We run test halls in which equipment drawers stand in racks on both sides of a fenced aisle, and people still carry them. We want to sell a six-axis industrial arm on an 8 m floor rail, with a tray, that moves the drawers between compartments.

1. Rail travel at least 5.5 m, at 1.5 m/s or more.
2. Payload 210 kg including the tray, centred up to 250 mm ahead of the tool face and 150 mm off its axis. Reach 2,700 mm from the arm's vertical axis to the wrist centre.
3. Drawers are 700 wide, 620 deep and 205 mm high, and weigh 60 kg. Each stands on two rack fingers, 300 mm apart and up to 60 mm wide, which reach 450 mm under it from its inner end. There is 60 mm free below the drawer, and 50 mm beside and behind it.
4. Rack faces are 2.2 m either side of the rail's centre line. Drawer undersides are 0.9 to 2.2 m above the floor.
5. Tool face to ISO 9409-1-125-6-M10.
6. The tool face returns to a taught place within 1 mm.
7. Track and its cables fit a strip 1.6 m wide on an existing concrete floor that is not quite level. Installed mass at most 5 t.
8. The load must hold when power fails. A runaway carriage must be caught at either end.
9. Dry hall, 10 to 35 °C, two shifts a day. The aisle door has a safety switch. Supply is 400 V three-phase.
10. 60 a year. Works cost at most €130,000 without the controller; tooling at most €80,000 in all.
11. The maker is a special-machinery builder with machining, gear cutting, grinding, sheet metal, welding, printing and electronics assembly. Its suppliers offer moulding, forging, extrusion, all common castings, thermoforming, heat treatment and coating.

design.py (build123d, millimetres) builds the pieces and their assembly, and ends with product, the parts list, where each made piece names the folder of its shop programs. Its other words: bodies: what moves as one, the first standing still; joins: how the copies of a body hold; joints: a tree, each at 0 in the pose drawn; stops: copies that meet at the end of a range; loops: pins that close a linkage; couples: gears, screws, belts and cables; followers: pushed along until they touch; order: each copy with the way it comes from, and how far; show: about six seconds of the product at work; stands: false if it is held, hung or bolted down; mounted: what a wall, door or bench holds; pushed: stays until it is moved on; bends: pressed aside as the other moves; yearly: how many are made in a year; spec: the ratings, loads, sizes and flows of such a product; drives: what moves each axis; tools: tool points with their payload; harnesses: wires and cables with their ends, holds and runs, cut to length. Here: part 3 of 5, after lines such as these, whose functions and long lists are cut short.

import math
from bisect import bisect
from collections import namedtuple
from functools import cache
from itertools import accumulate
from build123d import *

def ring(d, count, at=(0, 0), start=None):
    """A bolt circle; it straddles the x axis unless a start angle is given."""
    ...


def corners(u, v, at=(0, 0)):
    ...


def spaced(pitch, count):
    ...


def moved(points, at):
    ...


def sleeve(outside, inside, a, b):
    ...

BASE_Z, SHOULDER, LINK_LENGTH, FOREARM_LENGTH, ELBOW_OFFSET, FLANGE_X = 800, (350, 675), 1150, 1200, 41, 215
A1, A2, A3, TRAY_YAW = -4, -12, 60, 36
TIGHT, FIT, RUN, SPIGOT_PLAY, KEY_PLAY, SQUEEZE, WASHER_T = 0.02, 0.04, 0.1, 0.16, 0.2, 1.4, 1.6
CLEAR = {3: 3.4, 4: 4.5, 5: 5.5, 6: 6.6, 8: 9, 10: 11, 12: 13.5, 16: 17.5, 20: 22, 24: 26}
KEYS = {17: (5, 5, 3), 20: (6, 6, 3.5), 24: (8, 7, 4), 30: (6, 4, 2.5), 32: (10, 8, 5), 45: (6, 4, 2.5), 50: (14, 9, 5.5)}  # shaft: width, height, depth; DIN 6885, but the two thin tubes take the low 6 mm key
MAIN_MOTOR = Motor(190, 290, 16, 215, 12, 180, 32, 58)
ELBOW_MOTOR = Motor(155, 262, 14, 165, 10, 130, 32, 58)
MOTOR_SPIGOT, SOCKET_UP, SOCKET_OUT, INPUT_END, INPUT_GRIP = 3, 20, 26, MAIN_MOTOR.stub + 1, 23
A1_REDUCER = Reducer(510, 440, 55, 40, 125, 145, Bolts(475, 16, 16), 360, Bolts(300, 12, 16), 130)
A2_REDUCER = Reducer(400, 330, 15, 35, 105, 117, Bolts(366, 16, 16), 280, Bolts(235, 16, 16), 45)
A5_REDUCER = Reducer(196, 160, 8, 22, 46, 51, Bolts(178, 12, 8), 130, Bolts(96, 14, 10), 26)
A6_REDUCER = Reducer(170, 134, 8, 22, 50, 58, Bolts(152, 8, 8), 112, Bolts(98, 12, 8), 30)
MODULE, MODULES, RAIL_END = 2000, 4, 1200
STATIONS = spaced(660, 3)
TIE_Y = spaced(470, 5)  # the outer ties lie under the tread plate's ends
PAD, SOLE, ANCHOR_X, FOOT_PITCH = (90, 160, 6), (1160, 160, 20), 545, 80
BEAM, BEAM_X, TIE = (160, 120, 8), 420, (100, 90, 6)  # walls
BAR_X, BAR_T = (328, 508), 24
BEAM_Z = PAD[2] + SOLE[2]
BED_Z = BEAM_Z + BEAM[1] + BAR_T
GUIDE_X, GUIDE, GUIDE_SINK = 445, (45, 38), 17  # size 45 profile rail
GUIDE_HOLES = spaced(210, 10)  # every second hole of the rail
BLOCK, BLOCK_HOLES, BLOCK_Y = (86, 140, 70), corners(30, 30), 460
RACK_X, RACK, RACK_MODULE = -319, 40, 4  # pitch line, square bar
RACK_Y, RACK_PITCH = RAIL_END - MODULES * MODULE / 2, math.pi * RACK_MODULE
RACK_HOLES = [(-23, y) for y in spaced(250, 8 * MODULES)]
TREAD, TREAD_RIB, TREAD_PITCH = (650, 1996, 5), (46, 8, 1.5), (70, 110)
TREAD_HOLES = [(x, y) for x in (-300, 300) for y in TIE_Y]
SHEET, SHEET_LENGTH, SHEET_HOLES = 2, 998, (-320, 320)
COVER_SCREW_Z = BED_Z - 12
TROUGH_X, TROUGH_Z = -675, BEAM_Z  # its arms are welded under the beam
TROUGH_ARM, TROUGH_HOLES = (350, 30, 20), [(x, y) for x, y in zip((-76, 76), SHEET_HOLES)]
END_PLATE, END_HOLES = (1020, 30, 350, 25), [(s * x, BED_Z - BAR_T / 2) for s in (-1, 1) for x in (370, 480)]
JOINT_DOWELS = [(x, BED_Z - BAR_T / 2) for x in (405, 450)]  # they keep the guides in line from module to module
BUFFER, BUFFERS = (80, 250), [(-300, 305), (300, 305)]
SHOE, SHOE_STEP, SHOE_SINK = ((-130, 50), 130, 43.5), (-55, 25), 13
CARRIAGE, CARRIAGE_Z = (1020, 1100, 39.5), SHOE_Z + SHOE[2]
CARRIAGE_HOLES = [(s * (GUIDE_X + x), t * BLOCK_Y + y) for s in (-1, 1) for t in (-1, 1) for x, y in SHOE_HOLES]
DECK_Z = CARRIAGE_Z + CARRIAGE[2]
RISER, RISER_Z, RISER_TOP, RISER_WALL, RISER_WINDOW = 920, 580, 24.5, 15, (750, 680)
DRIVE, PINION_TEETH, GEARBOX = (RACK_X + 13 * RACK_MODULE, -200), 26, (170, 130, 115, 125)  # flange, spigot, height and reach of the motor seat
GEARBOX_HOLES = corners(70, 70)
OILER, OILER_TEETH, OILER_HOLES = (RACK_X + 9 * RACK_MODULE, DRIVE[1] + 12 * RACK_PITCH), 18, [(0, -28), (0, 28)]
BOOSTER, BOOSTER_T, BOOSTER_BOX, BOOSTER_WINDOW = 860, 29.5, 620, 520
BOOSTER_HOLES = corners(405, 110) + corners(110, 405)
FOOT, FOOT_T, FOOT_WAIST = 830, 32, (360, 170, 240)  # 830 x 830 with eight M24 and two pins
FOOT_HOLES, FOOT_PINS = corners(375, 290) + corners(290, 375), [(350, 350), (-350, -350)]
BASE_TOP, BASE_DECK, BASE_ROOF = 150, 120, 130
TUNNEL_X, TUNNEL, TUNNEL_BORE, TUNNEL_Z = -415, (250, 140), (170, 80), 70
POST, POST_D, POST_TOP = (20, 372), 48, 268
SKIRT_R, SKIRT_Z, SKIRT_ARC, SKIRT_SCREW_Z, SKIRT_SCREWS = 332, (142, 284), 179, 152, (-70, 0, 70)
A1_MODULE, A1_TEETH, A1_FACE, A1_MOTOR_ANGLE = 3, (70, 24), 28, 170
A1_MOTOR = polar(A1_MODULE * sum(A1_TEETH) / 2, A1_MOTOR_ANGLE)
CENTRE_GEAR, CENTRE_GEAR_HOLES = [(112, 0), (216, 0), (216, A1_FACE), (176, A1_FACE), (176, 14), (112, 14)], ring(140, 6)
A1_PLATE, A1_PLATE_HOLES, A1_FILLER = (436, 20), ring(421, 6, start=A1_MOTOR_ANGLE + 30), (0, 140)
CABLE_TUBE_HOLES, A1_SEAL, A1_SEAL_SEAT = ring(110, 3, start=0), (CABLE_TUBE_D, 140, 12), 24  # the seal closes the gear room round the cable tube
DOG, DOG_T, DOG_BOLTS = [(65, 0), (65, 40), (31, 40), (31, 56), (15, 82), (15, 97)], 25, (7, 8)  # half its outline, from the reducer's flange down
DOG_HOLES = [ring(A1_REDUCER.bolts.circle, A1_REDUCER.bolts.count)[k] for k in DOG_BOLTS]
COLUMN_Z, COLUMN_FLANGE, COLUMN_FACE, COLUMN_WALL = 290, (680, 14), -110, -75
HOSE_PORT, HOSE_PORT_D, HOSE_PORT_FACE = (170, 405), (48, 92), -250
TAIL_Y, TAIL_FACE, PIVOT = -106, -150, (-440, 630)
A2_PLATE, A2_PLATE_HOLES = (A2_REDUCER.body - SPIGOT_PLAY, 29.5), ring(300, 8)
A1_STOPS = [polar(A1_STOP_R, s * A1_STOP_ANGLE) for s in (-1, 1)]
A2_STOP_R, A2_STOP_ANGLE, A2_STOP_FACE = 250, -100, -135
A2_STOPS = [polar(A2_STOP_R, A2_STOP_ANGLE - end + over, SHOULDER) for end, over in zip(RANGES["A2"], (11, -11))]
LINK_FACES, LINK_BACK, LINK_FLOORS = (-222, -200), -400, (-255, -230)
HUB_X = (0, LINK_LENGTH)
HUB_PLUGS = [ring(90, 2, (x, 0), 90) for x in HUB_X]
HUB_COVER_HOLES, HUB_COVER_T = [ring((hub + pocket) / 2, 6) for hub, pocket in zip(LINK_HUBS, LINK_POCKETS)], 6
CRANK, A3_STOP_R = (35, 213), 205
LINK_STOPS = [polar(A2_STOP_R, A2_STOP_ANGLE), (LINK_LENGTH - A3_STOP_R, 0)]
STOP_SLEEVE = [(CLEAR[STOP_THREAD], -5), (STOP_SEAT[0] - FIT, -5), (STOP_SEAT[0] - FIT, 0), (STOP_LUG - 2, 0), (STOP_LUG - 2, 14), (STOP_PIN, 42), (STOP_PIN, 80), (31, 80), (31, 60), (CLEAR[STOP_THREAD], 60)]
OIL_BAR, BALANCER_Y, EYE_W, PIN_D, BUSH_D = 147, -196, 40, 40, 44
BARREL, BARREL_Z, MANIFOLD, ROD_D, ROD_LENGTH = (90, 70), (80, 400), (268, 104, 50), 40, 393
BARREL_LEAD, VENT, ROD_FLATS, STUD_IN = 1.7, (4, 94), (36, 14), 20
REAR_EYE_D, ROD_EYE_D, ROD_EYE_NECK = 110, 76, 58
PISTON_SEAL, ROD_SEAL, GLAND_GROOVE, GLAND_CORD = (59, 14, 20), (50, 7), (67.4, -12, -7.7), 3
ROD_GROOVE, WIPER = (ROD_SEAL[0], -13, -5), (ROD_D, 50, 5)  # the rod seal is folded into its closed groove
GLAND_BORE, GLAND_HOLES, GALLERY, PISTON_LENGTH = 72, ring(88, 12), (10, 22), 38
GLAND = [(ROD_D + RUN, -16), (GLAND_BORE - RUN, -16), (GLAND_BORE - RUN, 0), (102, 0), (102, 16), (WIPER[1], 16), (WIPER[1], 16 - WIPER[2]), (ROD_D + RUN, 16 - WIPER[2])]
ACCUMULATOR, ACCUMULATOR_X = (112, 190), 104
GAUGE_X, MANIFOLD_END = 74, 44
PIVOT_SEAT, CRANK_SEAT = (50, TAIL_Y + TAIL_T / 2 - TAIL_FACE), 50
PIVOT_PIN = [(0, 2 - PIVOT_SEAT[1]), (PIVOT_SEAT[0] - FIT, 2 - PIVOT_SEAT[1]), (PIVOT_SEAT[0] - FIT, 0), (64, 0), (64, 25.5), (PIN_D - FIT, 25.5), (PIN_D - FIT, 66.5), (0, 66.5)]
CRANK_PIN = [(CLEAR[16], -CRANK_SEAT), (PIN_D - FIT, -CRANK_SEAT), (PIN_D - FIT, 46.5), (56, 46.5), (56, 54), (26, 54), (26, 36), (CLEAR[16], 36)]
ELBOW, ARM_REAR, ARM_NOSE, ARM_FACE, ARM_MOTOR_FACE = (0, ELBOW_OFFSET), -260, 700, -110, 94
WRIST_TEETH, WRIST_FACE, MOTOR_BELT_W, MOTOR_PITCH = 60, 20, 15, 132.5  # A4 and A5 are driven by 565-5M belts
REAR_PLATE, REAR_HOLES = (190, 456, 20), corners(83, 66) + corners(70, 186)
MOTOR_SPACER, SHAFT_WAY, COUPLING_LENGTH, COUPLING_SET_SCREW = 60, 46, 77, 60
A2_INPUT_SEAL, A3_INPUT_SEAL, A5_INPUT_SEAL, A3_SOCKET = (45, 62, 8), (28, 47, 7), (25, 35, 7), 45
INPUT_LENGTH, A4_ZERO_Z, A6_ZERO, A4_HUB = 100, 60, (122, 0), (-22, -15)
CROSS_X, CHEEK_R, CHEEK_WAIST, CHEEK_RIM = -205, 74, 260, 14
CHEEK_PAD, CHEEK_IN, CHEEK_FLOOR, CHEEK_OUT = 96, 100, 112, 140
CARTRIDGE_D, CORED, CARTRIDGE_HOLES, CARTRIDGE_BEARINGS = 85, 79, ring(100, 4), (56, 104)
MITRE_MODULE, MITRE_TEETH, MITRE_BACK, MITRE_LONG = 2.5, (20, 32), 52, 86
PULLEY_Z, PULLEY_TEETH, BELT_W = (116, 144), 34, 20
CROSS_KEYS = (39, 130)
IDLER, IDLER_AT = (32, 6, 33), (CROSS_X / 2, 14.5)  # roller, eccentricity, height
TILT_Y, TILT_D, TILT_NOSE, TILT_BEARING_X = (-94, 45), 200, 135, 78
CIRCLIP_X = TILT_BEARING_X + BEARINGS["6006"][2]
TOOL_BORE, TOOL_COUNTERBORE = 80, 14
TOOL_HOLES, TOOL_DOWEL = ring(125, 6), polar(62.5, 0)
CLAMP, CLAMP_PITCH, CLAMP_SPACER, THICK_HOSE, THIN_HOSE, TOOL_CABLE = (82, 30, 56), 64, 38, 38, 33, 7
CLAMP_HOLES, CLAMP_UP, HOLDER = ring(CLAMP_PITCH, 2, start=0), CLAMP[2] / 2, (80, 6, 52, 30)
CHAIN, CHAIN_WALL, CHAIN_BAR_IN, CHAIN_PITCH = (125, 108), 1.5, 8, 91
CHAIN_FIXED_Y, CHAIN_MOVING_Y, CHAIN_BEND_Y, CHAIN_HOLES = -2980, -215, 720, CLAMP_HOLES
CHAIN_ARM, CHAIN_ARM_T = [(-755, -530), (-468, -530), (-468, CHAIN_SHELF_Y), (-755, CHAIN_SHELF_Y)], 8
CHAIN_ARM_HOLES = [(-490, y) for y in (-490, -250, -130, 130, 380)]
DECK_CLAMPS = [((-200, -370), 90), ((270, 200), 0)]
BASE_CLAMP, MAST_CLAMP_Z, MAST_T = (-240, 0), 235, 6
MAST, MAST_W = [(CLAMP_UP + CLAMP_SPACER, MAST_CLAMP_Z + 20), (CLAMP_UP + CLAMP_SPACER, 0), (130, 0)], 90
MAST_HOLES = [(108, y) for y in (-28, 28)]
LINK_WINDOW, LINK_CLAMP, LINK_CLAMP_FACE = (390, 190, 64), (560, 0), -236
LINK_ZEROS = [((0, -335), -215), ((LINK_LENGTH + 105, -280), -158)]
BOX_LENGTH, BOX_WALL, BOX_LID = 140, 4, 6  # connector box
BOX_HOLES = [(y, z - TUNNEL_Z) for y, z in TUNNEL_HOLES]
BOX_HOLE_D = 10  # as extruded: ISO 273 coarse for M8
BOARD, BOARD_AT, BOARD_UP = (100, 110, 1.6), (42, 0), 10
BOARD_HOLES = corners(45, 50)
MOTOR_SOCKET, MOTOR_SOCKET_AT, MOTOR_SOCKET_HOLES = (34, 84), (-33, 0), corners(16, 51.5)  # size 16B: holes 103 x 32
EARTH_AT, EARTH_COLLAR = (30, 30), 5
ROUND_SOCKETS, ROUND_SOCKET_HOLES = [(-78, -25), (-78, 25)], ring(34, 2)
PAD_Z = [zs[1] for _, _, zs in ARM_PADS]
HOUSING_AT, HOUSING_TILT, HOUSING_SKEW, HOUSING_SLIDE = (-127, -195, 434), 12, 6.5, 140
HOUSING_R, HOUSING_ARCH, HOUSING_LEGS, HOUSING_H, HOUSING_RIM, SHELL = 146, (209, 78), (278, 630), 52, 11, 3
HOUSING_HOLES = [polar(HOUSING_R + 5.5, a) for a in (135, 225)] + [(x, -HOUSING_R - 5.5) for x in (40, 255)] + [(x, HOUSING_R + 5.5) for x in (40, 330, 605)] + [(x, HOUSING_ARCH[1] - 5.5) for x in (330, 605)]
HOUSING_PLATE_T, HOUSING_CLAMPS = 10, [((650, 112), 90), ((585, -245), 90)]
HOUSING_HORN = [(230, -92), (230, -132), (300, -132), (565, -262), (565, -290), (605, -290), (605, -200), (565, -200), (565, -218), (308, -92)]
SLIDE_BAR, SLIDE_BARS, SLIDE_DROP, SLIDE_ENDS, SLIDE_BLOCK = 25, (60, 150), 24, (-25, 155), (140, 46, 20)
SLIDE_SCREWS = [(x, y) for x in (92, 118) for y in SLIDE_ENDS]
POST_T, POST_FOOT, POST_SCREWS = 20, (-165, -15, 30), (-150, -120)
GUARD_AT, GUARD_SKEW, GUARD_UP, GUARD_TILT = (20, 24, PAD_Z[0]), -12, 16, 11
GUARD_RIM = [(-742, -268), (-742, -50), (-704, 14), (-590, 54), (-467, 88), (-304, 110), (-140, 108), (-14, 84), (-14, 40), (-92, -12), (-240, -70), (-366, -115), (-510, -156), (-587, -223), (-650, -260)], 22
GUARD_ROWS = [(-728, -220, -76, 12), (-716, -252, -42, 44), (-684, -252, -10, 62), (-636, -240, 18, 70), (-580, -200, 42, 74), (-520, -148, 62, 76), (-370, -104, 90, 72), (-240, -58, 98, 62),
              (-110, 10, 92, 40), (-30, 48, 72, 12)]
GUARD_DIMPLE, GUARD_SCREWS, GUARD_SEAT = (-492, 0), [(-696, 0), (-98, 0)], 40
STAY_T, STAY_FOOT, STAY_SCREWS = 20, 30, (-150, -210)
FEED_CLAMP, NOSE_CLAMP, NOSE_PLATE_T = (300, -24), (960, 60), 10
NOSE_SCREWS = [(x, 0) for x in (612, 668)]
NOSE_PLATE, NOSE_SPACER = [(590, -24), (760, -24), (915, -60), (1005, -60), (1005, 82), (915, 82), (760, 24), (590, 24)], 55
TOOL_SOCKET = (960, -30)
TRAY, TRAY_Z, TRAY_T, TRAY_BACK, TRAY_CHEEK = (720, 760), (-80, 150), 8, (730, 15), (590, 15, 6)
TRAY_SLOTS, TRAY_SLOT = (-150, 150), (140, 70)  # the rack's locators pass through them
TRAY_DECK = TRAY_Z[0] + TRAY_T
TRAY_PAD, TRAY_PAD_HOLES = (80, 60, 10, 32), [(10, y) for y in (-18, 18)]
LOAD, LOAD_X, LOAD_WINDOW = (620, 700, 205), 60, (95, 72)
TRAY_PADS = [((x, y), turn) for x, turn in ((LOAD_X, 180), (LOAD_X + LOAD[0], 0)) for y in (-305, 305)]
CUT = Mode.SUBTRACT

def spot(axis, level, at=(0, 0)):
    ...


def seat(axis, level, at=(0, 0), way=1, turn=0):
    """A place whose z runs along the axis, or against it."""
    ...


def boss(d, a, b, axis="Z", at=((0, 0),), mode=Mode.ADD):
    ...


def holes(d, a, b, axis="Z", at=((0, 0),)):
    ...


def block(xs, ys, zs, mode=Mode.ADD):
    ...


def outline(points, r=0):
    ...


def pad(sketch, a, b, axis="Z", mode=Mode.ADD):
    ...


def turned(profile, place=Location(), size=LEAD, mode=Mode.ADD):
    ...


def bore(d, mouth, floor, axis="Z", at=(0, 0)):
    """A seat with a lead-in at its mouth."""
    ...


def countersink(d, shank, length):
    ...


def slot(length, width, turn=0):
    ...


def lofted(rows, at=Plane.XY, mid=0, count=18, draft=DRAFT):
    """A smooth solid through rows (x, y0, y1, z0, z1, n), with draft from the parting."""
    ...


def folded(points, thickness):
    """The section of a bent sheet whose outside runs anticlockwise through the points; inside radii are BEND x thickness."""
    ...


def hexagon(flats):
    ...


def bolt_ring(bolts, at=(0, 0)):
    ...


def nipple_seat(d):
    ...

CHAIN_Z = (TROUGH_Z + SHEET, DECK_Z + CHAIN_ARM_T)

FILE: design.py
def make_cable_mast():
    with BuildPart() as mast:
        pad(folded(MAST, MAST_T), -MAST_W / 2, MAST_W / 2, "Y")
        holes(CLEAR[8], 0, MAST_T, at=MAST_HOLES)
        holes(6, MAST[0][0], MAST[0][0] + MAST_T, "X", [(y, MAST_CLAMP_Z) for y, _ in CLAMP_HOLES])
    return mast.part


def box_profile():
    """Outside and inside of the extruded frame, which has a lug for each screw."""
    w, h = TUNNEL[0] / 2, TUNNEL[1] / 2
    (u, v), a, b, lug = BOX_HOLES[0], w - BOX_WALL, h - BOX_WALL, BOX_HOLE_D / 2 + BOX_WALL
    quarters = [(w, h - 8), (w - 8, h)], [(a, v - lug), (u - lug, v - lug), (u - lug, v + lug), (a, v + lug), (a, b - 6), (a - 6, b)]
    return [[(s * x, t * y) for s, t in corners(1, 1) for x, y in quarter[::s * t]] for quarter in quarters]


def make_connector_box():
    outside, inside = box_profile()
    with BuildPart() as box:
        pad(outline(outside) - outline(inside), 0, BOX_LENGTH)
        holes(BOX_HOLE_D, 0, BOX_LENGTH, at=BOX_HOLES)
    return box.part


def make_connector_plate():
    with BuildPart() as plate:
        pad(outline(box_profile()[0]), 0, BOX_LID)
        holes(CLEAR[8], 0, BOX_LID, at=BOX_HOLES)
        pad(outline(corners(MOTOR_SOCKET[0] / 2 + 1, MOTOR_SOCKET[1] / 2 + 1, MOTOR_SOCKET_AT), 2), 0, BOX_LID, mode=CUT)
        holes(21, 0, BOX_LID, at=ROUND_SOCKETS)
        holes(3, 0, BOX_LID, at=moved(BOARD_HOLES, BOARD_AT) + SOCKET_SCREWS)
        holes(4, 0, BOX_LID, at=moved(MOTOR_SOCKET_HOLES, MOTOR_SOCKET_AT))
        holes(6, 0, BOX_LID, at=[EARTH_AT])
    return plate.part


SOCKET_SCREWS = [p for at in ROUND_SOCKETS for p in moved(ROUND_SOCKET_HOLES, at)]


def make_motor_socket():
    w, h = MOTOR_SOCKET
    with BuildPart() as socket:
        pad(outline(corners(w / 2 + 4.5, h / 2 + 14.5), 4), 0, 4)
        pad(outline(corners(w / 2, h / 2), 4), -20, 26)
        holes(CLEAR[4], 0, 4, at=MOTOR_SOCKET_HOLES)
    return socket.part


def make_round_socket():
    with BuildPart() as socket:
        pad(slot(44, 27, 90), 0, 3)
        turned([(0, -15), (20, -15), (20, 0), (23, 0), (23, 26), (0, 26)])
        holes(CLEAR[3], 0, 3, at=ROUND_SOCKET_HOLES)
    return socket.part


def make_tool_socket():
    with BuildPart() as socket:
        pad(slot(*CLAMP[:2]), 0, 6)
        pad(outline(corners(24, 22), 5), 0, CLAMP[2])
        boss(15, -40, 0, "Y", [(x, CLAMP_UP) for x in (-11, 11)])  # capped outlets for tool signals
        holes(CLEAR[6], 0, 6, at=CLAMP_HOLES)
    return socket.part


def make_standoff():
    with BuildPart() as standoff:
        pad(hexagon(5.5), 0, BOARD_UP)
        boss(3, -BOX_LID, 0)
        holes(3, 2, BOARD_UP)
    return standoff.part


def make_resolver_board():
    w, h, t = BOARD
    with BuildPart() as board:
        block((-w / 2, w / 2), (-h / 2, h / 2), (0, t))
        holes(3.2, 0, t, at=BOARD_HOLES)
    return board.part


# ---------------------------------------------------------------- hose housing and motor guard
def housing_outline(grow=0, longer=0):
    """The J of the hose housing."""
    r, (x, arch), (short, long) = HOUSING_R + grow, HOUSING_ARCH, [leg + longer for leg in HOUSING_LEGS]
    arch -= grow
    with BuildSketch() as sketch:
        with BuildLine():
            ThreePointArc((0, r), (-r, 0), (0, -r))
            Polyline((0, -r), (short, -r), (short, -arch), (x, -arch))
            ThreePointArc((x, -arch), (x - arch, 0), (x, arch))
            Polyline((x, arch), (long, arch), (long, r), (0, r))
        make_face()
    return sketch.sketch


def housing_form(wall=0):
    """The housing as formed, with 4 degrees of draft, before its legs are cut open."""
    high, lean = HOUSING_H - wall, math.tan(math.radians(4))
    with BuildPart() as form:
        loft([Pos(0, 0, z) * housing_outline(-wall - z * lean, 45 - wall - z * lean) for z in (0, high)], ruled=True)
        fillet(form.edges().group_by(Axis.Z)[-1], 16 - wall)
    return form.part


def make_hose_housing():
    with BuildPart() as housing:
        add(housing_form())
        pad(housing_outline(HOUSING_RIM), 0, HOUSING_H + 1, mode=Mode.INTERSECT)
        pad(housing_outline(HOUSING_RIM), 0, SHELL)
        add(housing_form(SHELL), mode=CUT)
        holes(CLEAR[4], 0, SHELL, at=HOUSING_HOLES)
    return housing.part


def make_housing_plate():
    with BuildPart() as plate:
        pad(housing_outline(HOUSING_RIM), 0, HOUSING_PLATE_T)
        pad(outline(HOUSING_HORN), 0, HOUSING_PLATE_T)
        pad(outline(corners(25, 45, HOUSING_CLAMPS[0][0])), 0, HOUSING_PLATE_T)
        holes(4, 0, HOUSING_PLATE_T, at=HOUSING_HOLES)
        holes(6, 0, HOUSING_PLATE_T, at=[p for at, turn in HOUSING_CLAMPS for p in ring(CLAMP_PITCH, 2, at, turn)])
        for at in SLIDE_SCREWS:
            turned(countersink(8, CLEAR[8], HOUSING_PLATE_T), Rot(0, 0, -HOUSING_SKEW) * Pos(*at, HOUSING_PLATE_T), 0, CUT)
    return plate.part


def make_slide_bar():
    with BuildPart() as bar:
        turned(sleeve(SLIDE_BAR - FIT, 0, SLIDE_ENDS[0] - SLIDE_BLOCK[2] / 2, SLIDE_ENDS[1] + SLIDE_BLOCK[2] / 2))
    return bar.part


def make_slide_block():
    length, h, t = SLIDE_BLOCK
    middle = sum(SLIDE_BARS) / 2
    with BuildPart() as part:
        block((middle - length / 2, middle + length / 2), (-t / 2, t / 2), (-h, 0))
        for x in SLIDE_BARS:
            bore(SLIDE_BAR, t / 2, -t / 2, "Y", (x, -SLIDE_DROP))
        holes(6, -h, -SLIDE_DROP, at=[(x, 0) for x in SLIDE_BARS])
        holes(8, -20, 0, at=[(x, 0) for x, _ in SLIDE_SCREWS[::2]])
    return part.part


SLIDE = Pos(HOUSING_AT) * Rot(0, HOUSING_TILT, 0)
POST_BORES = [tuple((SLIDE * Pos(x, 0, -SLIDE_DROP)).position)[::2] for x in SLIDE_BARS]


def post_outline():
    x0, x1, foot = POST_FOOT
    head = [tuple((SLIDE * Pos(x, 0, z)).position)[::2] for x, z in ((175, -50), (175, -2), (35, -2), (35, -50))]
    return outline([(x0, PAD_Z[0]), (x1, PAD_Z[0]), *head, (-102, PAD_Z[0] + foot), (x0, PAD_Z[0] + foot)], 9)


def make_housing_post():
    with BuildPart() as post:
        pad(post_outline(), -POST_T / 2, POST_T / 2, "Y")
        for at in POST_BORES:
            bore(SLIDE_BAR, POST_T / 2, -POST_T / 2, "Y", at)
        holes(CLEAR[10], PAD_Z[0], PAD_Z[0] + POST_FOOT[2], at=[(x, 0) for x in POST_SCREWS])
        with Locations(SLIDE * seat("X", SLIDE_BARS[1] + 15, (0, -SLIDE_DROP)) * Pos(0, HOUSING_AT[1], 0)):
            Cylinder(4, 30, mode=CUT)  # clamping screw
    return post.part


GUARD = Pos(0, 0, GUARD_UP) * Rot(0, GUARD_TILT, 0)


def inset_dome(dome, wall, count=60):
    """The solid that lies one wall inside a lofted dome."""
    top, sections = dome.faces().sort_by(SortBy.AREA)[-1], []
    for k in range(count + 1):
        cap, points = Vector((k == count) - (k == 0), 0, 0), []
        for u in range(25):
            out = top.normal_at(u / 24, k / count)
            points.append(top.position_at(u / 24, k / count) - (out + cap) * (wall / (1 + out.dot(cap))))
        sections.append(Wire([Edge.make_spline(points, parameters=list(range(25))), Edge.make_line(points[-1], points[0])]))
    return Solid.make_loft(sections)


def guard_form(wall=0):
    """The guard's dome, with the dimple for its middle screw."""
    dome = lofted([(x, y0, y1, -12, h, 2.6) for x, y0, y1, h in GUARD_ROWS], mid=-4, count=30, draft=6)
    with BuildPart() as form:
        add(inset_dome(dome, wall) if wall else dome)
        block((-900, 100), (-400, 300), (-100, 0), CUT)
        turned([(0, -wall), (24 + 1.2 * wall, -wall), (90 + 2.3 * wall, 60), (0, 60)], Pos(*GUARD_DIMPLE, GUARD_SEAT + SHELL), 0, CUT)
        fillet(form.faces().sort_by(SortBy.AREA)[-1].inner_wires()[0].edges(), 8 - wall)
    return form.part


def make_motor_guard():
    with BuildPart() as guard:
        add(guard_form())
        pad(outline(*GUARD_RIM), 0, SHELL)
        add(guard_form(SHELL), mode=CUT)
        holes(CLEAR[6], 0, GUARD_SEAT + SHELL, at=GUARD_SCREWS + [GUARD_DIMPLE])
    return guard.part


def stay_outline():
    top = [(-84, 0), (-112, 0)], [(-250, 0), (-452, 0), (-482, GUARD_SEAT), (-502, GUARD_SEAT), (-532, 0), (-708, 0), (-708, -22)]
    tip, back = [[tuple((GUARD * Pos(x, 0, z)).position)[::2] for x, z in run] for run in top]
    return outline([(tip[0][0], 0), *tip, (-128, STAY_FOOT), (-228, STAY_FOOT), *back, (-295, 50), (-265, 0)])


def make_guard_stay():
    with BuildPart() as stay:
        pad(stay_outline(), -STAY_T / 2, STAY_T / 2, "Y")
        holes(CLEAR[8], 0, STAY_FOOT, at=[(x, 0) for x in STAY_SCREWS])
        with Locations(*[GUARD * Pos(*p) for p in (*GUARD_SCREWS, (*GUARD_DIMPLE, GUARD_SEAT))]):
            Cylinder(3, 30, mode=CUT)
    return stay.part


def make_nose_bracket():
    with BuildPart() as plate:
        pad(outline(NOSE_PLATE, 15), 0, NOSE_PLATE_T)
        holes(CLEAR[8], 0, NOSE_PLATE_T, at=NOSE_SCREWS)
        holes(6, 0, NOSE_PLATE_T, at=moved(CLAMP_HOLES, NOSE_CLAMP) + moved(CLAMP_HOLES, TOOL_SOCKET))
    return plate.part


# ---------------------------------------------------------------- tray and load
TRAY_SCREWS = [tuple(Vector(p).rotate(Axis.Z, turn) + Vector(at))[:2] for at, turn in TRAY_PADS for p in TRAY_PAD_HOLES]


def make_tray_floor():
    (length, w), (start, wide) = TRAY, TRAY_SLOT
    with BuildPart() as floor:
        pad(outline(corners(length / 2, w / 2, (length / 2, 0)), 10), 0, TRAY_T)
        for y in TRAY_SLOTS:
            pad(Pos(start + length / 2, y) * slot(length, wide), 0, TRAY_T, mode=CUT)
        holes(6, 0, TRAY_T, at=TRAY_SCREWS)
    return floor.part


def make_tray_back():
    w, t = TRAY_BACK
    with BuildPart() as back:
        block((TRAY_DECK, TRAY_Z[1]), (-w / 2, w / 2), (0, t))
        bore(TOOL_BORE, 0, 8)
        holes(CLEAR[10], 0, t, at=TOOL_HOLES)
        holes(10, 0, t, at=[TOOL_DOWEL])
    return back.part


def make_tray_cheek():
    length, low, t = TRAY_CHEEK
    with BuildPart() as cheek:
        pad(outline([(TRAY_BACK[1], TRAY_DECK), (length, TRAY_DECK), (length, low), (TRAY_BACK[1], TRAY_Z[1] - 5)]), -t / 2, t / 2)
    return cheek.part


TRAY_SPIGOT = sleeve(TOOL_BORE - FIT, 40, -7.9, 7.9)


def make_tray_spigot():
    with BuildPart() as spigot:
        turned(TRAY_SPIGOT)
    return spigot.part


def make_tray_locator():
    length, w, t, high = TRAY_PAD
    with BuildPart() as locator:
        block((20 - length, 20), (-w / 2, w / 2), (0, high))
        block((20 - length, 1), (-w / 2, w / 2), (t, high), CUT)
        holes(CLEAR[6], 0, high, at=TRAY_PAD_HOLES)
    return locator.part


def make_cabinet():
    (length, w, h), (wide, high) = LOAD, LOAD_WINDOW
    with BuildPart() as cabinet:
        pad(outline(corners(length / 2, w / 2, (length / 2, 0)), 4), 0, h)
        block((4, length - 6), (4 - w / 2, w / 2 - 4), (4, h - 4), CUT)
        block((length - 2, length), (14 - w / 2, w / 2 - 14), (28, h - 10), CUT)
        pad(outline(corners(wide / 2 + 6, high / 2 + 6, (28, 88))), length - 2, length + 3, "X")
        pad(outline(corners(wide / 2, high / 2, (28, 88))), length - 4, length + 3, "X", CUT)
        holes(12, length - 8, length, "X", [(y, 16) for y in (-25, 10, 45)])
    return cabinet.part


# ---------------------------------------------------------------- frames of the links
WORLD = Location()
BASE = Pos(0, 0, BASE_Z) * Rot(0, 0, -90)
COLUMN = BASE * Rot(0, 0, A1)
LINK = COLUMN * Pos(spot("Y", 0, SHOULDER)) * Rot(0, A2, 0)
ARM = LINK * Pos(LINK_LENGTH, 0, 0) * Rot(0, A3, 0) * Pos(0, 0, -ELBOW_OFFSET)
WRIST = ARM * Pos(FOREARM_LENGTH, 0, 0)
HAND = Pos(WRIST.position) * Rot(0, 0, TRAY_YAW - 90)
TOOL = HAND * Pos(FLANGE_X, 0, 0)


def point(frame, *p):
    return (frame * Pos(*p)).position


def heading(frame, *way):
    return point(frame, *way) - frame.position


TOOL_WAY = heading(WRIST.inverse() * HAND, 1, 0, 0)
A4, A5 = math.degrees(math.atan2(-TOOL_WAY.Y, TOOL_WAY.Z)), -math.degrees(math.acos(TOOL_WAY.X))
ROLL = WRIST * Rot(A4, 0, 0)
TILT = ROLL * Rot(0, A5, 0)
TOOL_UP = heading(TILT.inverse() * HAND, 0, 0, 1)
A6 = math.degrees(math.atan2(-TOOL_UP.Y, TOOL_UP.Z))
POSE = {"rail": 0, "A1": A1, "A2": A2, "A3": A3, "A4": A4, "A5": A5, "A6": A6}
PIVOT_AT, CRANK_AT = point(COLUMN, spot("Y", BALANCER_Y, PIVOT)), point(LINK, spot("Y", BALANCER_Y, CRANK))
CYLINDER = Location(Plane(PIVOT_AT, (CRANK_AT - PIVOT_AT).cross(heading(COLUMN, 0, -1, 0)), CRANK_AT - PIVOT_AT))
ROD = CYLINDER * Pos(0, 0, (CRANK_AT - PIVOT_AT).length - ROD_EYE_NECK - ROD_LENGTH)

# ---------------------------------------------------------------- where each copy goes, in the order of assembly
PLACES, BODIES, JOINS, HOLDS, CHAIN_END, SLIDE_CLAMP = {}, {"bed": []}, [], {}, ["Chain arm-1"], []
UP, DOWN, FRONT, BACK, LEFT, RIGHT = (0, 0, 1), (0, 0, -1), (1, 0, 0), (-1, 0, 0), (0, 1, 0), (0, -1, 0)


def copies(piece, body, *places):
    names = [f"{piece}-{len(PLACES.get(piece, [])) + k + 1}" for k in range(len(places))]
    PLACES.setdefault(piece, []).extend(places)
    BODIES.setdefault(body, []).extend(names)
    return names


def put(names, frame=WORLD, way=UP, travel=400):
    return [{"put": names, "from": heading(frame, *way), "travel": travel}]


def fit(piece, body, *places, way=UP, travel=400, join=None):
    """Copies that come from the same way, given in the first one's own frame."""
    names = copies(piece, body, *places)
    if join:
        JOINS.extend([name, other, join[0]] for name in names for other in join[1:])
    return put(names, places[0], way, travel)


def last(piece):
    return f"{piece}-{len(PLACES[piece])}"


def group(name, steps, frame=WORLD, way=UP, travel=400):
    return [{"group": name, "steps": steps}] + put(["@" + name], frame, way, travel)


def screws(size, body, place, z, points=((0, 0),), way=1, kind="Screw"):
    return fit(f"{kind} {size}", body, *[place * seat("Z", z, p, way) for p in points], travel=int(size.split("x")[1]) + 4)


def washered(size, body, *places):
    """M6 screws on plastic."""
    return fit("Washer", body, *places, travel=20) + fit(f"Screw {size}", body, *[place * Pos(0, 0, WASHER_T) for place in places], travel=50)


def set_screw(body, place, z, shaft):
    return screws("M6x8", body, place * seat("Y", 0, (0, z), -1), shaft / 2 + 8, kind="Set screw")


def key(body, place, z, shaft):
    return fit("Small key" if shaft < 20 else "Key" if shaft == 20 else "Low key", body, place * Pos(shaft / 2 - KEYS[shaft][2], 0, z), way=FRONT, travel=8)


def bearing(name, inner, outer, place, way=UP, pressed=()):
    rings = copies(f"Bearing {name} inner", inner, place) + copies(f"Bearing {name} outer", outer, place)
    JOINS.extend([*pair, "press"] for pair in zip(rings, pressed) if all(pair))
    return put(rings, place, way)


def motor(name, body, rotor, place, turn=0, travel=500):
    return put(copies(f"{name} motor", body, place) + copies(f"{name} motor rotor", rotor, place * Rot(0, 0, turn)), place, DOWN, travel)


def pinion_motor(name, body, axis, place, pinion):
    """A motor with its reducer's input pinion screwed onto the shaft."""
    rotor = f"{axis} rotor"
    steps = motor(name, body, rotor, place) + fit(f"{axis} reducer input", rotor, pinion) + fit("Screw M8x40", rotor, place * Pos(0, 0, INPUT_END + INPUT_GRIP))
    return group(f"{axis} drive", steps, place, DOWN, 500)


def reducer(axis, body, place, output, output_place, travel=400):
    return put(copies(f"{axis} reducer case", body, place) + copies(f"{axis} reducer carrier", output, output_place), place, UP, travel)


def clamp(hold, body, place, size=THICK_HOSE, screw="M6x70", raised=False):
    steps = fit("Short spacer", body, *[place * Pos(*p) for p in CLAMP_HOLES], travel=40) if raised else []
    place = place * Pos(0, 0, CLAMP_SPACER * raised)
    steps += fit(f"Hose clamp {size}", body, place, travel=60) + screws(screw, body, place, CLAMP[2], CLAMP_HOLES)
    HOLDS[hold] = {"by": last(f"Hose clamp {size}"), "at": point(place, 0, 0, CLAMP_UP), "along": heading(place, *LEFT)}
    return steps


def holder(hold, body, place, screw):
    steps = fit("Conduit holder", body, place) + screws(screw, body, place, HOLDER[1], CLAMP_HOLES)
    HOLDS[hold] = {"by": last("Conduit holder"), "at": point(place, 0, 0, HOLDER[3] / 2), "along": heading(place, *UP)}
    return steps


SIDES = (WORLD, Rot(0, 0, 180))
BED_EARTH = Pos(TROUGH_X + CLAMP_PITCH / 2, CHAIN_FIXED_Y - MODULE / 2, TROUGH_Z + SHEET)


def rail_module(k):
    """A weldment (MAG), machined on top and levelled on the floor."""
    at, halves = Pos(0, RAIL_END - (k + 0.5) * MODULE, 0), spaced(MODULE / 2, 2)
    feet = [(x, y) for x in (-ANCHOR_X, ANCHOR_X) for y in STATIONS]
    frame = fit("Sole plate", "bed", *[at * Pos(0, y, PAD[2]) for y in STATIONS])
    across = frame[0]["put"]
    for side in SIDES:
        frame += fit("Rail beam", "bed", at * side * Pos(BEAM_X, 0, BEAM_Z + BEAM[1] / 2), join=["weld", *across])
        if side is WORLD:
            frame += fit("Cross tie", "bed", *[at * Pos(0, y, BEAM_Z + TIE[1] / 2) for y in TIE_Y], join=["weld", last("Rail beam")])
            across = across + frame[-1]["put"]
        frame += fit("Guide bar", "bed", at * side, join=["weld", last("Rail beam")])
    frame += fit("Trough arm", "bed", *[at * Pos(TROUGH_X, half + y, TROUGH_Z) for half in halves for y in SHEET_HOLES], way=BACK, join=["weld", last("Rail beam")])
    steps = fit("Floor pad", "bed", *[at * Pos(*p) for p in feet]) + group(f"rail module {k + 1}", frame, way=RIGHT)
    if k < MODULES - 1:
        for n, s in enumerate((1, -1), 2 * k + 1):
            steps += fit("Rail dowel", "bed", *[at * seat("Y", 25 - MODULE / 2, (s * x, z), -1) for x, z in JOINT_DOWELS], join=["press", f"Guide bar-{n}"])
    steps += fit("Lock nut", "bed", *[at * Pos(x, y + FOOT_PITCH / 2, BEAM_Z) for x, y in feet])
    steps += screws("M16x40", "bed", at, PAD[2] + 40, moved(feet, (0, FOOT_PITCH / 2)), kind="Bolt")
    steps += fit("Anchor bolt", "bed", *[at * Pos(x, y - FOOT_PITCH / 2, BEAM_Z) for x, y in feet])
    for side in SIDES:
        guide = at * side * Pos(GUIDE_X, 0, BED_Z)
        steps += fit("Guide rail", "bed", guide) + screws("M12x40", "bed", guide, GUIDE[1] - GUIDE_SINK, [(0, y) for y in GUIDE_HOLES])
    tread = at * Pos(0, 0, BEAM_Z + TIE[1])
    steps += fit("Tread plate", "bed", tread) + screws("M6x12", "bed", tread, TREAD[2], TREAD_HOLES)
    for half in halves:
        trough = at * Pos(TROUGH_X, half, TROUGH_Z)
        steps += fit("Trough", "bed", trough) + screws("M6x12", "bed", trough, SHEET, TROUGH_HOLES)
    return steps


def rail_fittings():
    rack = Pos(RACK_X, RACK_Y, BED_Z)
    steps = fit("Rack", "bed", rack) + screws("M10x60", "bed", rack, RACK, RACK_HOLES) + fit("Earth stud", "bed", BED_EARTH) + guide_blocks()
    for side in SIDES:
        covers = [Pos(0, RAIL_END - (k + 0.5) * MODULE / 2, 0) * side for k in range(2 * MODULES)]
        steps += fit("Guide cover", "bed", *covers, way=FRONT, travel=40)
        steps += fit("Screw M6x12", "bed", *[at * seat("X", BAR_X[1] + SHEET, (y, COVER_SCREW_Z)) for at in covers for y in SHEET_HOLES], travel=16)
    for y, side in zip((RAIL_END - MODULES * MODULE, RAIL_END), SIDES):
        end = Pos(0, y, 0) * side * seat("Y", 0, way=-1)
        steps += fit("End plate", "bed", end) + screws("M12x50", "bed", end, END_PLATE[3], END_HOLES)
        steps += fit("Rail buffer", "bed", *[end * seat("Z", 0, p, -1) for p in BUFFERS], travel=30)
    return steps


def guide_blocks():
    steps = []
    for y in (-BLOCK_Y, BLOCK_Y):
        places = [Pos(0, y, 0) * side * Pos(GUIDE_X, 0, BED_Z) for side in SIDES]
        steps += fit("Guide block", "carriage", *places, way=LEFT, travel=RAIL_END + 200 - y)
        for shoe in [place * Pos(0, 0, BLOCK[2]) for place in places]:
            steps += fit("Block shoe", "carriage", shoe) + screws("M10x25", "carriage", shoe, SHOE_STEP[1] - SHOE_SINK, BLOCK_HOLES)
    return steps


RAIL_MOTOR = Pos(*DRIVE, DECK_Z) * seat("X", GEARBOX[3], (0, GEARBOX[2]), -1, -90)


def carriage():
    body, deck, edge = "carriage", Pos(0, 0, DECK_Z), RISER / 2 - RISER_WALL
    on_deck = ["weld", "Carriage plate-1"]
    frame = fit("Carriage plate", body, Pos(0, 0, CARRIAGE_Z))
    frame += fit("Riser side", body, *[deck * Plane.YZ.offset(x).location for x in (-RISER / 2, edge)], way=LEFT, join=on_deck)
    frame += fit("Riser gusset", body, *[deck * side * Pos(-edge, y, 0) * Plane.XZ.location for side in SIDES for y in (-edge - 5, edge + 5)], way=LEFT, join=on_deck)
    frame += fit("Riser web", body, *[deck * side * Plane.XZ.offset(edge + 5).location for side in SIDES], way=LEFT, join=on_deck)
    frame += fit("Riser top", body, Pos(0, 0, RISER_Z - RISER_TOP), join=["weld", *(name for step in frame[1:] for name in step["put"])])
    steps = group("carriage frame", frame) + screws("M16x70", body, deck, 0, CARRIAGE_HOLES)
    box, turn = Pos(*DRIVE, DECK_Z), Rot(0, 0, 180 / PINION_TEETH)
    pinion = Pos(*DRIVE, BED_Z) * turn
    drive = put(copies("Rail gearbox", body, box) + copies("Rail gearbox output", "rail pinion", box * turn) + copies("Rail gearbox input", "rail rotor", RAIL_MOTOR))
    drive += fit("Rail pinion", "rail pinion", pinion, way=DOWN) + fit("End washer", "rail pinion", pinion * Pos(0, 0, -8), way=DOWN)
    drive += screws("M16x40", "rail pinion", pinion, -8, way=-1, kind="Bolt")
    drive += motor("Main", body, "rail rotor", RAIL_MOTOR) + screws("M12x40", body, RAIL_MOTOR, -MAIN_MOTOR.flange, ring(MAIN_MOTOR.circle, 4), -1)
    steps += group("rail drive", drive, travel=600) + screws("M12x40", body, box, 16, GEARBOX_HOLES)
    oiler = Pos(*OILER, BED_Z)
    frame += put(copies("Rack oiler", body, oiler) + copies("Rack oiler wheel", "oiler wheel", oiler * Rot(0, 0, 180 / OILER_TEETH)), way=DOWN)
    frame += screws("M8x25", body, oiler, CARRIAGE_Z - BED_Z - 10, OILER_HOLES, -1)
    steps += fit("Chain arm", body, deck) + screws("M8x25", body, deck, CHAIN_ARM_T, CHAIN_ARM_HOLES)
    steps += [{"put": copies("Energy chain", "bed", Pos(TROUGH_X, 0, 0)), "in_place": "wound"}]  # unrolled into the trough and bent back over itself
    steps += clamp("trough", "bed", Pos(TROUGH_X, CHAIN_FIXED_Y, CHAIN_Z[0] + CHAIN_WALL), THIN_HOSE)
    steps += clamp("chain arm", body, Pos(TROUGH_X, CHAIN_MOVING_Y, CHAIN_Z[1] + CHAIN_WALL), THIN_HOSE, "M6x65")
    CHAIN_END.extend(steps[-2]["put"] + steps[-1]["put"])
    for k, (at, turn) in enumerate(DECK_CLAMPS):
        steps += clamp(f"deck {k + 1}", body, seat("Z", DECK_Z, at, 1, turn), THIN_HOSE)
    return steps


def booster():
    foot = BASE * Pos(0, 0, RISER_Z - BASE_Z)
    frame = fit("Booster foot", "carriage", foot)
    for k in range(4):
        wall = foot * Pos(0, 0, BOOSTER_T) * Rot(0, 0, 90 * k) * Plane.XZ.offset(BOOSTER_BOX / 2 - RISER_WALL).location
        frame += fit("Booster wall", "carriage", wall, way=LEFT, join=["weld", "Booster foot-1"])
    frame += fit("Booster top", "carriage", BASE * Pos(0, 0, -BOOSTER_T), join=["weld", *(step["put"][0] for step in frame[1:])])
    steps = group("booster", frame) + screws("M20x55", "carriage", foot, BOOSTER_T, BOOSTER_HOLES)
    dowel, diamond = map(Vector, FOOT_PINS)
    steps += fit("Base pin", "carriage", BASE * Pos(dowel) * Pos(0, 0, -BOOSTER_T), join=["press", "Booster top-1"])
    return steps + fit("Base diamond pin", "carriage", BASE * Location(Plane(diamond, dowel - diamond, UP)), join=["press", "Booster top-1"])


BOX = BASE * Location(Plane((TUNNEL_X, 0, TUNNEL_Z), (0, 1, 0), (-1, 0, 0)))
LID = BOX * Pos(0, 0, BOX_LENGTH)
A1_SEAT = seat("Z", COLUMN_Z, way=-1)
A1_DECK = COLUMN * Pos(0, 0, COLUMN_Z + A1_REDUCER.rear + A1_PLATE[1])
A1_MOTOR_AT = A1_DECK * Pos(*A1_MOTOR) * Rot(0, 0, A1_MOTOR_ANGLE - 90) * seat("Z", 0, way=-1)
A2_MOTOR_AT = COLUMN * seat("Y", COLUMN_FACE + A2_REDUCER.rear + A2_PLATE[1], SHOULDER, -1, 180)
A3_MOTOR_AT = ARM * seat("Y", ARM_MOTOR_FACE, ELBOW, -1, 135)
WRIST_MOTORS = [ARM * seat("X", ARM_REAR - REAR_PLATE[2] - back, (0, z), 1, -90) for z, back in ((-MOTOR_PITCH, 0), (MOTOR_PITCH, 0), (0, MOTOR_SPACER))]

def connector_box():
    body, board = "carriage", LID * seat("Z", -BOARD_UP, BOARD_AT, -1)
    lid = fit("Connector plate", body, LID) + fit("Motor socket", body, LID * Pos(*MOTOR_SOCKET_AT, BOX_LID))
    lid += screws("M4x10", body, LID, BOX_LID + 4, moved(MOTOR_SOCKET_HOLES, MOTOR_SOCKET_AT)) + fit("Earth stud", body, LID * Pos(*EARTH_AT, BOX_LID))
    lid += fit("Round socket", body, *[LID * Pos(*p, BOX_LID) for p in ROUND_SOCKETS]) + screws("M3x8", body, LID, BOX_LID + 3, SOCKET_SCREWS)
    lid += fit("Standoff", body, *[board * Pos(*p, -BOARD_UP) for p in BOARD_HOLES])
    lid += fit("Resolver board", body, board) + screws("M3x8", body, board, BOARD[2], BOARD_HOLES)
    return fit("Connector box", body, BOX) + group("connector plate", lid, LID) + screws("M8x160", body, LID, BOX_LID, BOX_HOLES)


def base_and_column():
    r, case, carrier = A1_REDUCER, COLUMN * A1_SEAT, BASE * A1_SEAT
    gear = COLUMN * seat("Z", COLUMN_Z + 24, turn=A1_MOTOR_ANGLE)
    unit = reducer("A1", "column", case, "carriage", carrier)
    unit[0]["put"] += copies("A1 reducer input", "A1 input", COLUMN * Rot(0, 0, A1_MOTOR_ANGLE) * A1_SEAT)
    unit += fit("Centre gear", "A1 input", gear) + screws("M8x25", "A1 input", gear, CENTRE_GEAR[-1][1], CENTRE_GEAR_HOLES)
    unit += fit("A1 motor plate", "column", A1_DECK * Pos(0, 0, -A1_PLATE[1])) + screws("M8x35", "column", A1_DECK, 0, A1_PLATE_HOLES)
    unit += fit("Cable tube", "column", A1_DECK) + screws("M5x20", "column", A1_DECK, 8, CABLE_TUBE_HOLES) + fit("Oil plug", "column", A1_DECK * Pos(*A1_FILLER))
    unit += fit("Lip seal 100", "carriage", carrier * seat("Z", r.face - A1_SEAL_SEAT + A1_SEAL[2], way=-1), way=DOWN, join=["press", "A1 reducer carrier-1"])
    unit += fit("Cable mast", "column", A1_DECK) + screws("M8x20", "column", A1_DECK, MAST_T, MAST_HOLES)
    unit += clamp("mast", "column", A1_DECK * seat("X", MAST[0][0], (0, MAST_CLAMP_Z), -1, -90), THIN_HOSE, "M6x100", raised=True)
    unit += fit("Column", "column", COLUMN) + screws("M16x70", "column", case, r.flange, [p for p in bolt_ring(r.bolts) if p not in DOG_HOLES])
    unit += fit("Stop dog", "column", case * Pos(0, 0, r.flange)) + screws("M16x110", "column", case, r.flange + DOG[1][1], DOG_HOLES)
    base = fit("Base", "carriage", BASE) + fit("Stop buffer", "carriage", *[BASE * Pos(*p, BASE_TOP) for p in A1_STOPS])
    unit += fit("Trailing ring", "trailing ring", BASE * Pos(0, 0, BASE_TOP), way=DOWN)
    unit += group("base", base, BASE, DOWN) + screws("M16x55", "carriage", BASE, BASE_DECK, bolt_ring(r.out_bolts), -1)
    unit += clamp("base", "carriage", BASE * seat("Z", BASE_ROOF, BASE_CLAMP, -1, -90), THIN_HOSE, "M6x110", raised=True)
    steps = group("base and column", unit) + screws("M24x60", "carriage", BASE, FOOT_T, FOOT_HOLES, kind="Bolt")
    for side in SIDES:
        steps += fit("A1 guard", "carriage", BASE * side, way=FRONT)
        for a in SKIRT_SCREWS:
            steps += screws("M6x12", "carriage", BASE * side * Rot(0, 0, a) * seat("X", 0, (0, SKIRT_SCREW_Z)), SKIRT_R + SHEET)
    turn, m = 180 / A1_TEETH[1], ELBOW_MOTOR
    pinion = A1_MOTOR_AT * Rot(0, 0, turn) * seat("Z", m.stub + 1, way=-1)
    drive = motor("Elbow", "column", "A1 rotor", A1_MOTOR_AT, turn) + fit("A1 pinion", "A1 rotor", pinion, way=DOWN)
    drive += fit("Motor washer", "A1 rotor", pinion * Pos(0, 0, -3), way=DOWN) + screws("M8x20", "A1 rotor", pinion, -3, way=-1)
    steps += group("A1 drive", drive, travel=700) + screws("M10x30", "column", A1_MOTOR_AT, -m.flange, ring(m.circle, 4), -1)
    steps += fit("Zeroing cartridge", "column", COLUMN * Pos(*POST, COLUMN_Z + COLUMN_FLANGE[1]))
    return steps + holder("column", "column", COLUMN * seat("Y", HOSE_PORT_FACE, HOSE_PORT, -1), "M6x20")


def hub(k, r):
    """Bolts a hub of the link arm to its reducer and closes it."""
    at = LINK * seat("Y", 0, (HUB_X[k], 0), -1)
    cover = at * Pos(0, 0, -LINK_BACK)
    steps = screws("M16x55", "link arm", at, -LINK_FLOORS[k], bolt_ring(r.out_bolts))
    steps += fit("Oil plug", "link arm", *[LINK * seat("Y", LINK_FLOORS[k] - 2, p, -1) for p in HUB_PLUGS[k]])
    return steps + fit(("Shoulder cover", "Elbow cover")[k], "link arm", cover) + screws("M6x16", "link arm", cover, HUB_COVER_T, HUB_COVER_HOLES[k])


def shoulder():
    r, m, case = A2_REDUCER, MAIN_MOTOR, COLUMN * seat("Y", COLUMN_FACE, SHOULDER, -1)
    plate = case * seat("Z", -r.rear, way=-1)
    unit = reducer("A2", "column", case, "link arm", LINK * seat("Y", COLUMN_FACE, way=-1))
    unit += fit("A2 motor plate", "column", plate) + screws("M8x45", "column", plate, A2_PLATE[1], A2_PLATE_HOLES)
    unit += fit("Lip seal 45", "column", plate * seat("Z", 3 + A2_INPUT_SEAL[2], way=-1), way=DOWN, join=["press", "A2 motor plate-1"])
    steps = group("A2 gear unit", unit, case) + screws("M16x60", "column", case, r.flange, bolt_ring(r.bolts))
    steps += pinion_motor("Main", "column", "A2", A2_MOTOR_AT, case * Rot(0, 0, 180)) + screws("M12x35", "column", A2_MOTOR_AT, -m.flange, ring(m.circle, 4), -1)
    steps += fit("Stop buffer", "column", *[COLUMN * seat("Y", A2_STOP_FACE, p, -1) for p in A2_STOPS])
    link = fit("Link arm", "link arm", LINK)
    for face, at in zip(LINK_FACES, LINK_STOPS):
        pin = LINK * seat("Y", face, at)
        link += fit("Stop pin", "link arm", pin) + screws("M20x90", "link arm", pin, STOP_SLEEVE[-1][1])
    for at, z in LINK_ZEROS:
        link += fit("Zeroing cartridge", "link arm", LINK * seat("Z", z, at, math.copysign(1, z)))
    link += clamp("link", "link arm", LINK * seat("Y", LINK_CLAMP_FACE, LINK_CLAMP, 1, -90))
    crank, pivot = LINK * seat("Y", LINK_FACES[0], CRANK), COLUMN * seat("Y", TAIL_FACE, PIVOT, -1)
    link += fit("Thrust ring", "link arm", crank) + group("balancer", balancer(), crank)
    link += fit("Crank pin", "link arm", crank) + screws("M16x110", "link arm", crank, CRANK_PIN[-1][1])
    steps += fit("Pivot pin", "column", pivot) + retained(pivot * seat("Z", -PIVOT_SEAT[1], way=-1)) + group("link arm", link, case) + hub(0, r)
    steps += holder("shoulder", "link arm", LINK * seat("Y", LINK_BACK - HUB_COVER_T, way=-1), "M6x12")
    return steps + retained(pivot * Pos(0, 0, PIVOT_PIN[-1][1]))


def retained(end):
    return fit("End washer", "column", end, travel=40) + screws("M16x40", "column", end, 8, kind="Bolt")


def balancer():
    body, eye, head = "balancer cylinder", Plane.XZ.location, CYLINDER * Pos(0, 0, BARREL_Z[1])
    gland, rod_eye, piston = head * Pos(0, 0, MANIFOLD[2]), ROD * Pos(0, 0, ROD_LENGTH + ROD_EYE_NECK) * Rot(180, 0, 0) * eye, ROD * Pos(0, 0, -PISTON_LENGTH)
    steps = fit("Cylinder bottom", body, CYLINDER) + fit("Rear eye", body, CYLINDER * eye, way=RIGHT, join=["weld", "Cylinder bottom-1"])
    steps += fit("Cylinder barrel", body, CYLINDER, join=["weld", "Cylinder bottom-1"]) + fit("Manifold", body, head, join=["weld", "Cylinder barrel-1"])
    steps += fit("Eye bush", body, CYLINDER * eye * Pos(0, 0, -EYE_W / 2), join=["press", "Rear eye-1"])
    rod = fit("Piston", "balancer rod", piston) + fit("Piston seal", "balancer rod", piston * Pos(0, 0, PISTON_SEAL[1]), way=DOWN)
    rod += fit("Rod stud", "balancer rod", ROD * seat("Z", -STUD_IN, way=-1), way=DOWN) + fit("Piston rod", "balancer rod", ROD)
    cap = fit("Gland", body, gland) + fit("Rod seal", body, gland * Pos(0, 0, ROD_GROOVE[2] - ROD_SEAL[1]), way=DOWN, join=["press", "Gland-1"])
    cap += fit("Rod wiper", body, gland * Pos(0, 0, GLAND[-1][1]), join=["press", "Gland-1"])
    cap += fit("Gland O-ring", body, gland * Pos(0, 0, sum(GLAND_GROOVE[1:]) / 2), way=DOWN)
    steps += group("piston and rod", rod, CYLINDER) + group("gland", cap, CYLINDER)
    steps += screws("M6x30", body, gland, 16, GLAND_HOLES) + fit("Rod stud", "balancer rod", ROD * Pos(0, 0, ROD_LENGTH + STUD_IN))
    steps += fit("Rod eye", "balancer rod", rod_eye, way=RIGHT) + fit("Eye bush", "balancer rod", rod_eye * Pos(0, 0, -EYE_W / 2), join=["press", "Rod eye-1"])
    steps += fit("Grease nipple", body, CYLINDER * eye * nipple_seat(REAR_EYE_D), travel=20) + fit("Grease nipple", "balancer rod", rod_eye * nipple_seat(ROD_EYE_D), travel=20)
    for s, fitting in ((-1, "Filling coupling"), (1, "Burst disc")):
        steps += fit("Accumulator", body, head * seat("Z", 0, (s * ACCUMULATOR_X, 0), -1), travel=30)
        steps += fit(fitting, body, head * seat("X", s * MANIFOLD[0] / 2, (0, GALLERY[1]), s))
    return steps + fit("Pressure gauge", body, head * seat("Y", -MANIFOLD_END / 2, (GAUGE_X, GALLERY[1]), -1))


PULLEY_PLACES = {}


def pulley_key(body, place):
    PULLEY_PLACES[body] = place
    return key(body, place, CROSS_KEYS[1], 20)


def belt_drive(side, *shafts):
    """The belt is looped over both loose pulleys, which then slide on together; the eccentric tensions it."""
    loop = [step for body in shafts for step in fit("Pulley", body, PULLEY_PLACES[body])]
    loop += [{"put": copies("Toothed belt", "wrist fork", side * Pos(CROSS_X / 2, 0, PULLEY_Z[1] - 1.7 - BELT_W / 2)), "in_place": "wound"}]  # an endless belt, laid on
    steps = group(f"belt of the {shafts[0]}", loop, side)
    for body in shafts:
        steps += fit("Large washer", body, PULLEY_PLACES[body] * Pos(0, 0, PULLEY_Z[1])) + screws("M6x12", body, PULLEY_PLACES[body], PULLEY_Z[1] + 2)
    idler = side * Pos(*IDLER_AT, CHEEK_FLOOR)
    return steps + fit("Belt tensioner", "wrist fork", idler) + screws("M6x45", "wrist fork", idler, IDLER[2])


def cartridge(body, gear, place, turn, housing="Bearing cartridge", on="wrist fork"):
    """A cross shaft with its mitre gear and bearings, set up on the bench, and meshed at the tooth where its pulley takes the belt."""
    teeth = MITRE_TEETH[gear.startswith("Large")]  # shims behind the gear's hub set the backlash; they are left out
    turns = [turn + (k + 0.5) * 360 / teeth for k in range(teeth // 2)]
    shaft = place * Rot(0, 0, min(turns, key=lambda a: abs(math.remainder(a, 360 / PULLEY_TEETH))))
    steps, case = fit("Cross shaft", body, shaft), fit(housing, on, place)
    if housing == "Trunnion":  # the A5 bearing is pressed up to its collar first
        case = group("trunnion", case + bearing("61817", on, "wrist fork", place * seat("Z", CHEEK_FLOOR, way=-1), pressed=("Trunnion-1", "Wrist fork-1")), place)
    inner, outer = [bearing("6004", body, on, place * Pos(0, 0, z), pressed=(last("Cross shaft"), last(housing))) for z in CARTRIDGE_BEARINGS]
    steps += inner + fit("Bearing spacer", body, place) + case + outer  # pressed while the shaft's collar can still stand on the anvil
    steps += key(body, shaft, CROSS_KEYS[0], 17) + fit(gear, body, shaft, way=DOWN) + set_screw(body, shaft, MITRE_BACK - 5, 17) + pulley_key(body, shaft)
    return group(body, steps, place)


def tilt_unit():
    nose, bend, axle, flange = TILT * seat("X", TILT_NOSE), seat("Y", TILT_Y[1]), TILT * seat("X", 0), TOOL * seat("X", 0)
    shaft = fit("A6 reducer input", "A6 input", axle) + bearing("6006", "A6 input", "tilt housing", axle * Pos(0, 0, TILT_BEARING_X), DOWN, ("A6 reducer input-1", "Tilt housing-1"))
    shaft += key("A6 input", axle, CROSS_KEYS[0], 17)
    steps = fit("Tilt housing", "tilt housing", TILT) + group("A6 input", shaft, axle) + fit("Bore circlip", "tilt housing", axle * Pos(0, 0, CIRCLIP_X))
    steps += [{"put": copies("Small mitre gear", "A6 input", axle), "path": [heading(TILT, -40, 0, 0), heading(TILT, 0, 200, 0)]}]  # through the A5 reducer's seat
    steps += set_screw("A6 input", axle, MITRE_BACK - 5, 17)
    steps += reducer("A6", "tilt housing", nose, "flange", HAND * seat("X", TILT_NOSE)) + screws("M8x40", "tilt housing", nose, A6_REDUCER.flange, bolt_ring(A6_REDUCER.bolts))
    steps += fit("Tool flange", "flange", flange) + screws("M8x25", "flange", flange, -10, bolt_ring(A6_REDUCER.out_bolts))
    steps += reducer("A5", "tilt housing", TILT * bend, "wrist fork", ROLL * bend) + screws("M8x40", "tilt housing", TILT * bend, A5_REDUCER.flange, bolt_ring(A5_REDUCER.bolts))
    return steps + fit("Zeroing cartridge", "tilt housing", TILT * seat("Y", -A6_REDUCER.outside / 2, A6_ZERO, -1))


A4_LINE = ARM * seat("X", 0)


def bushed(tube, bush, places):
    """A drive tube with its steady bushes, set in retaining compound."""
    return fit(tube, tube, A4_LINE) + [step for z in places for step in fit(bush, tube, A4_LINE * Pos(0, 0, z), way=DOWN, travel=900, join=["glue", last(tube)])]
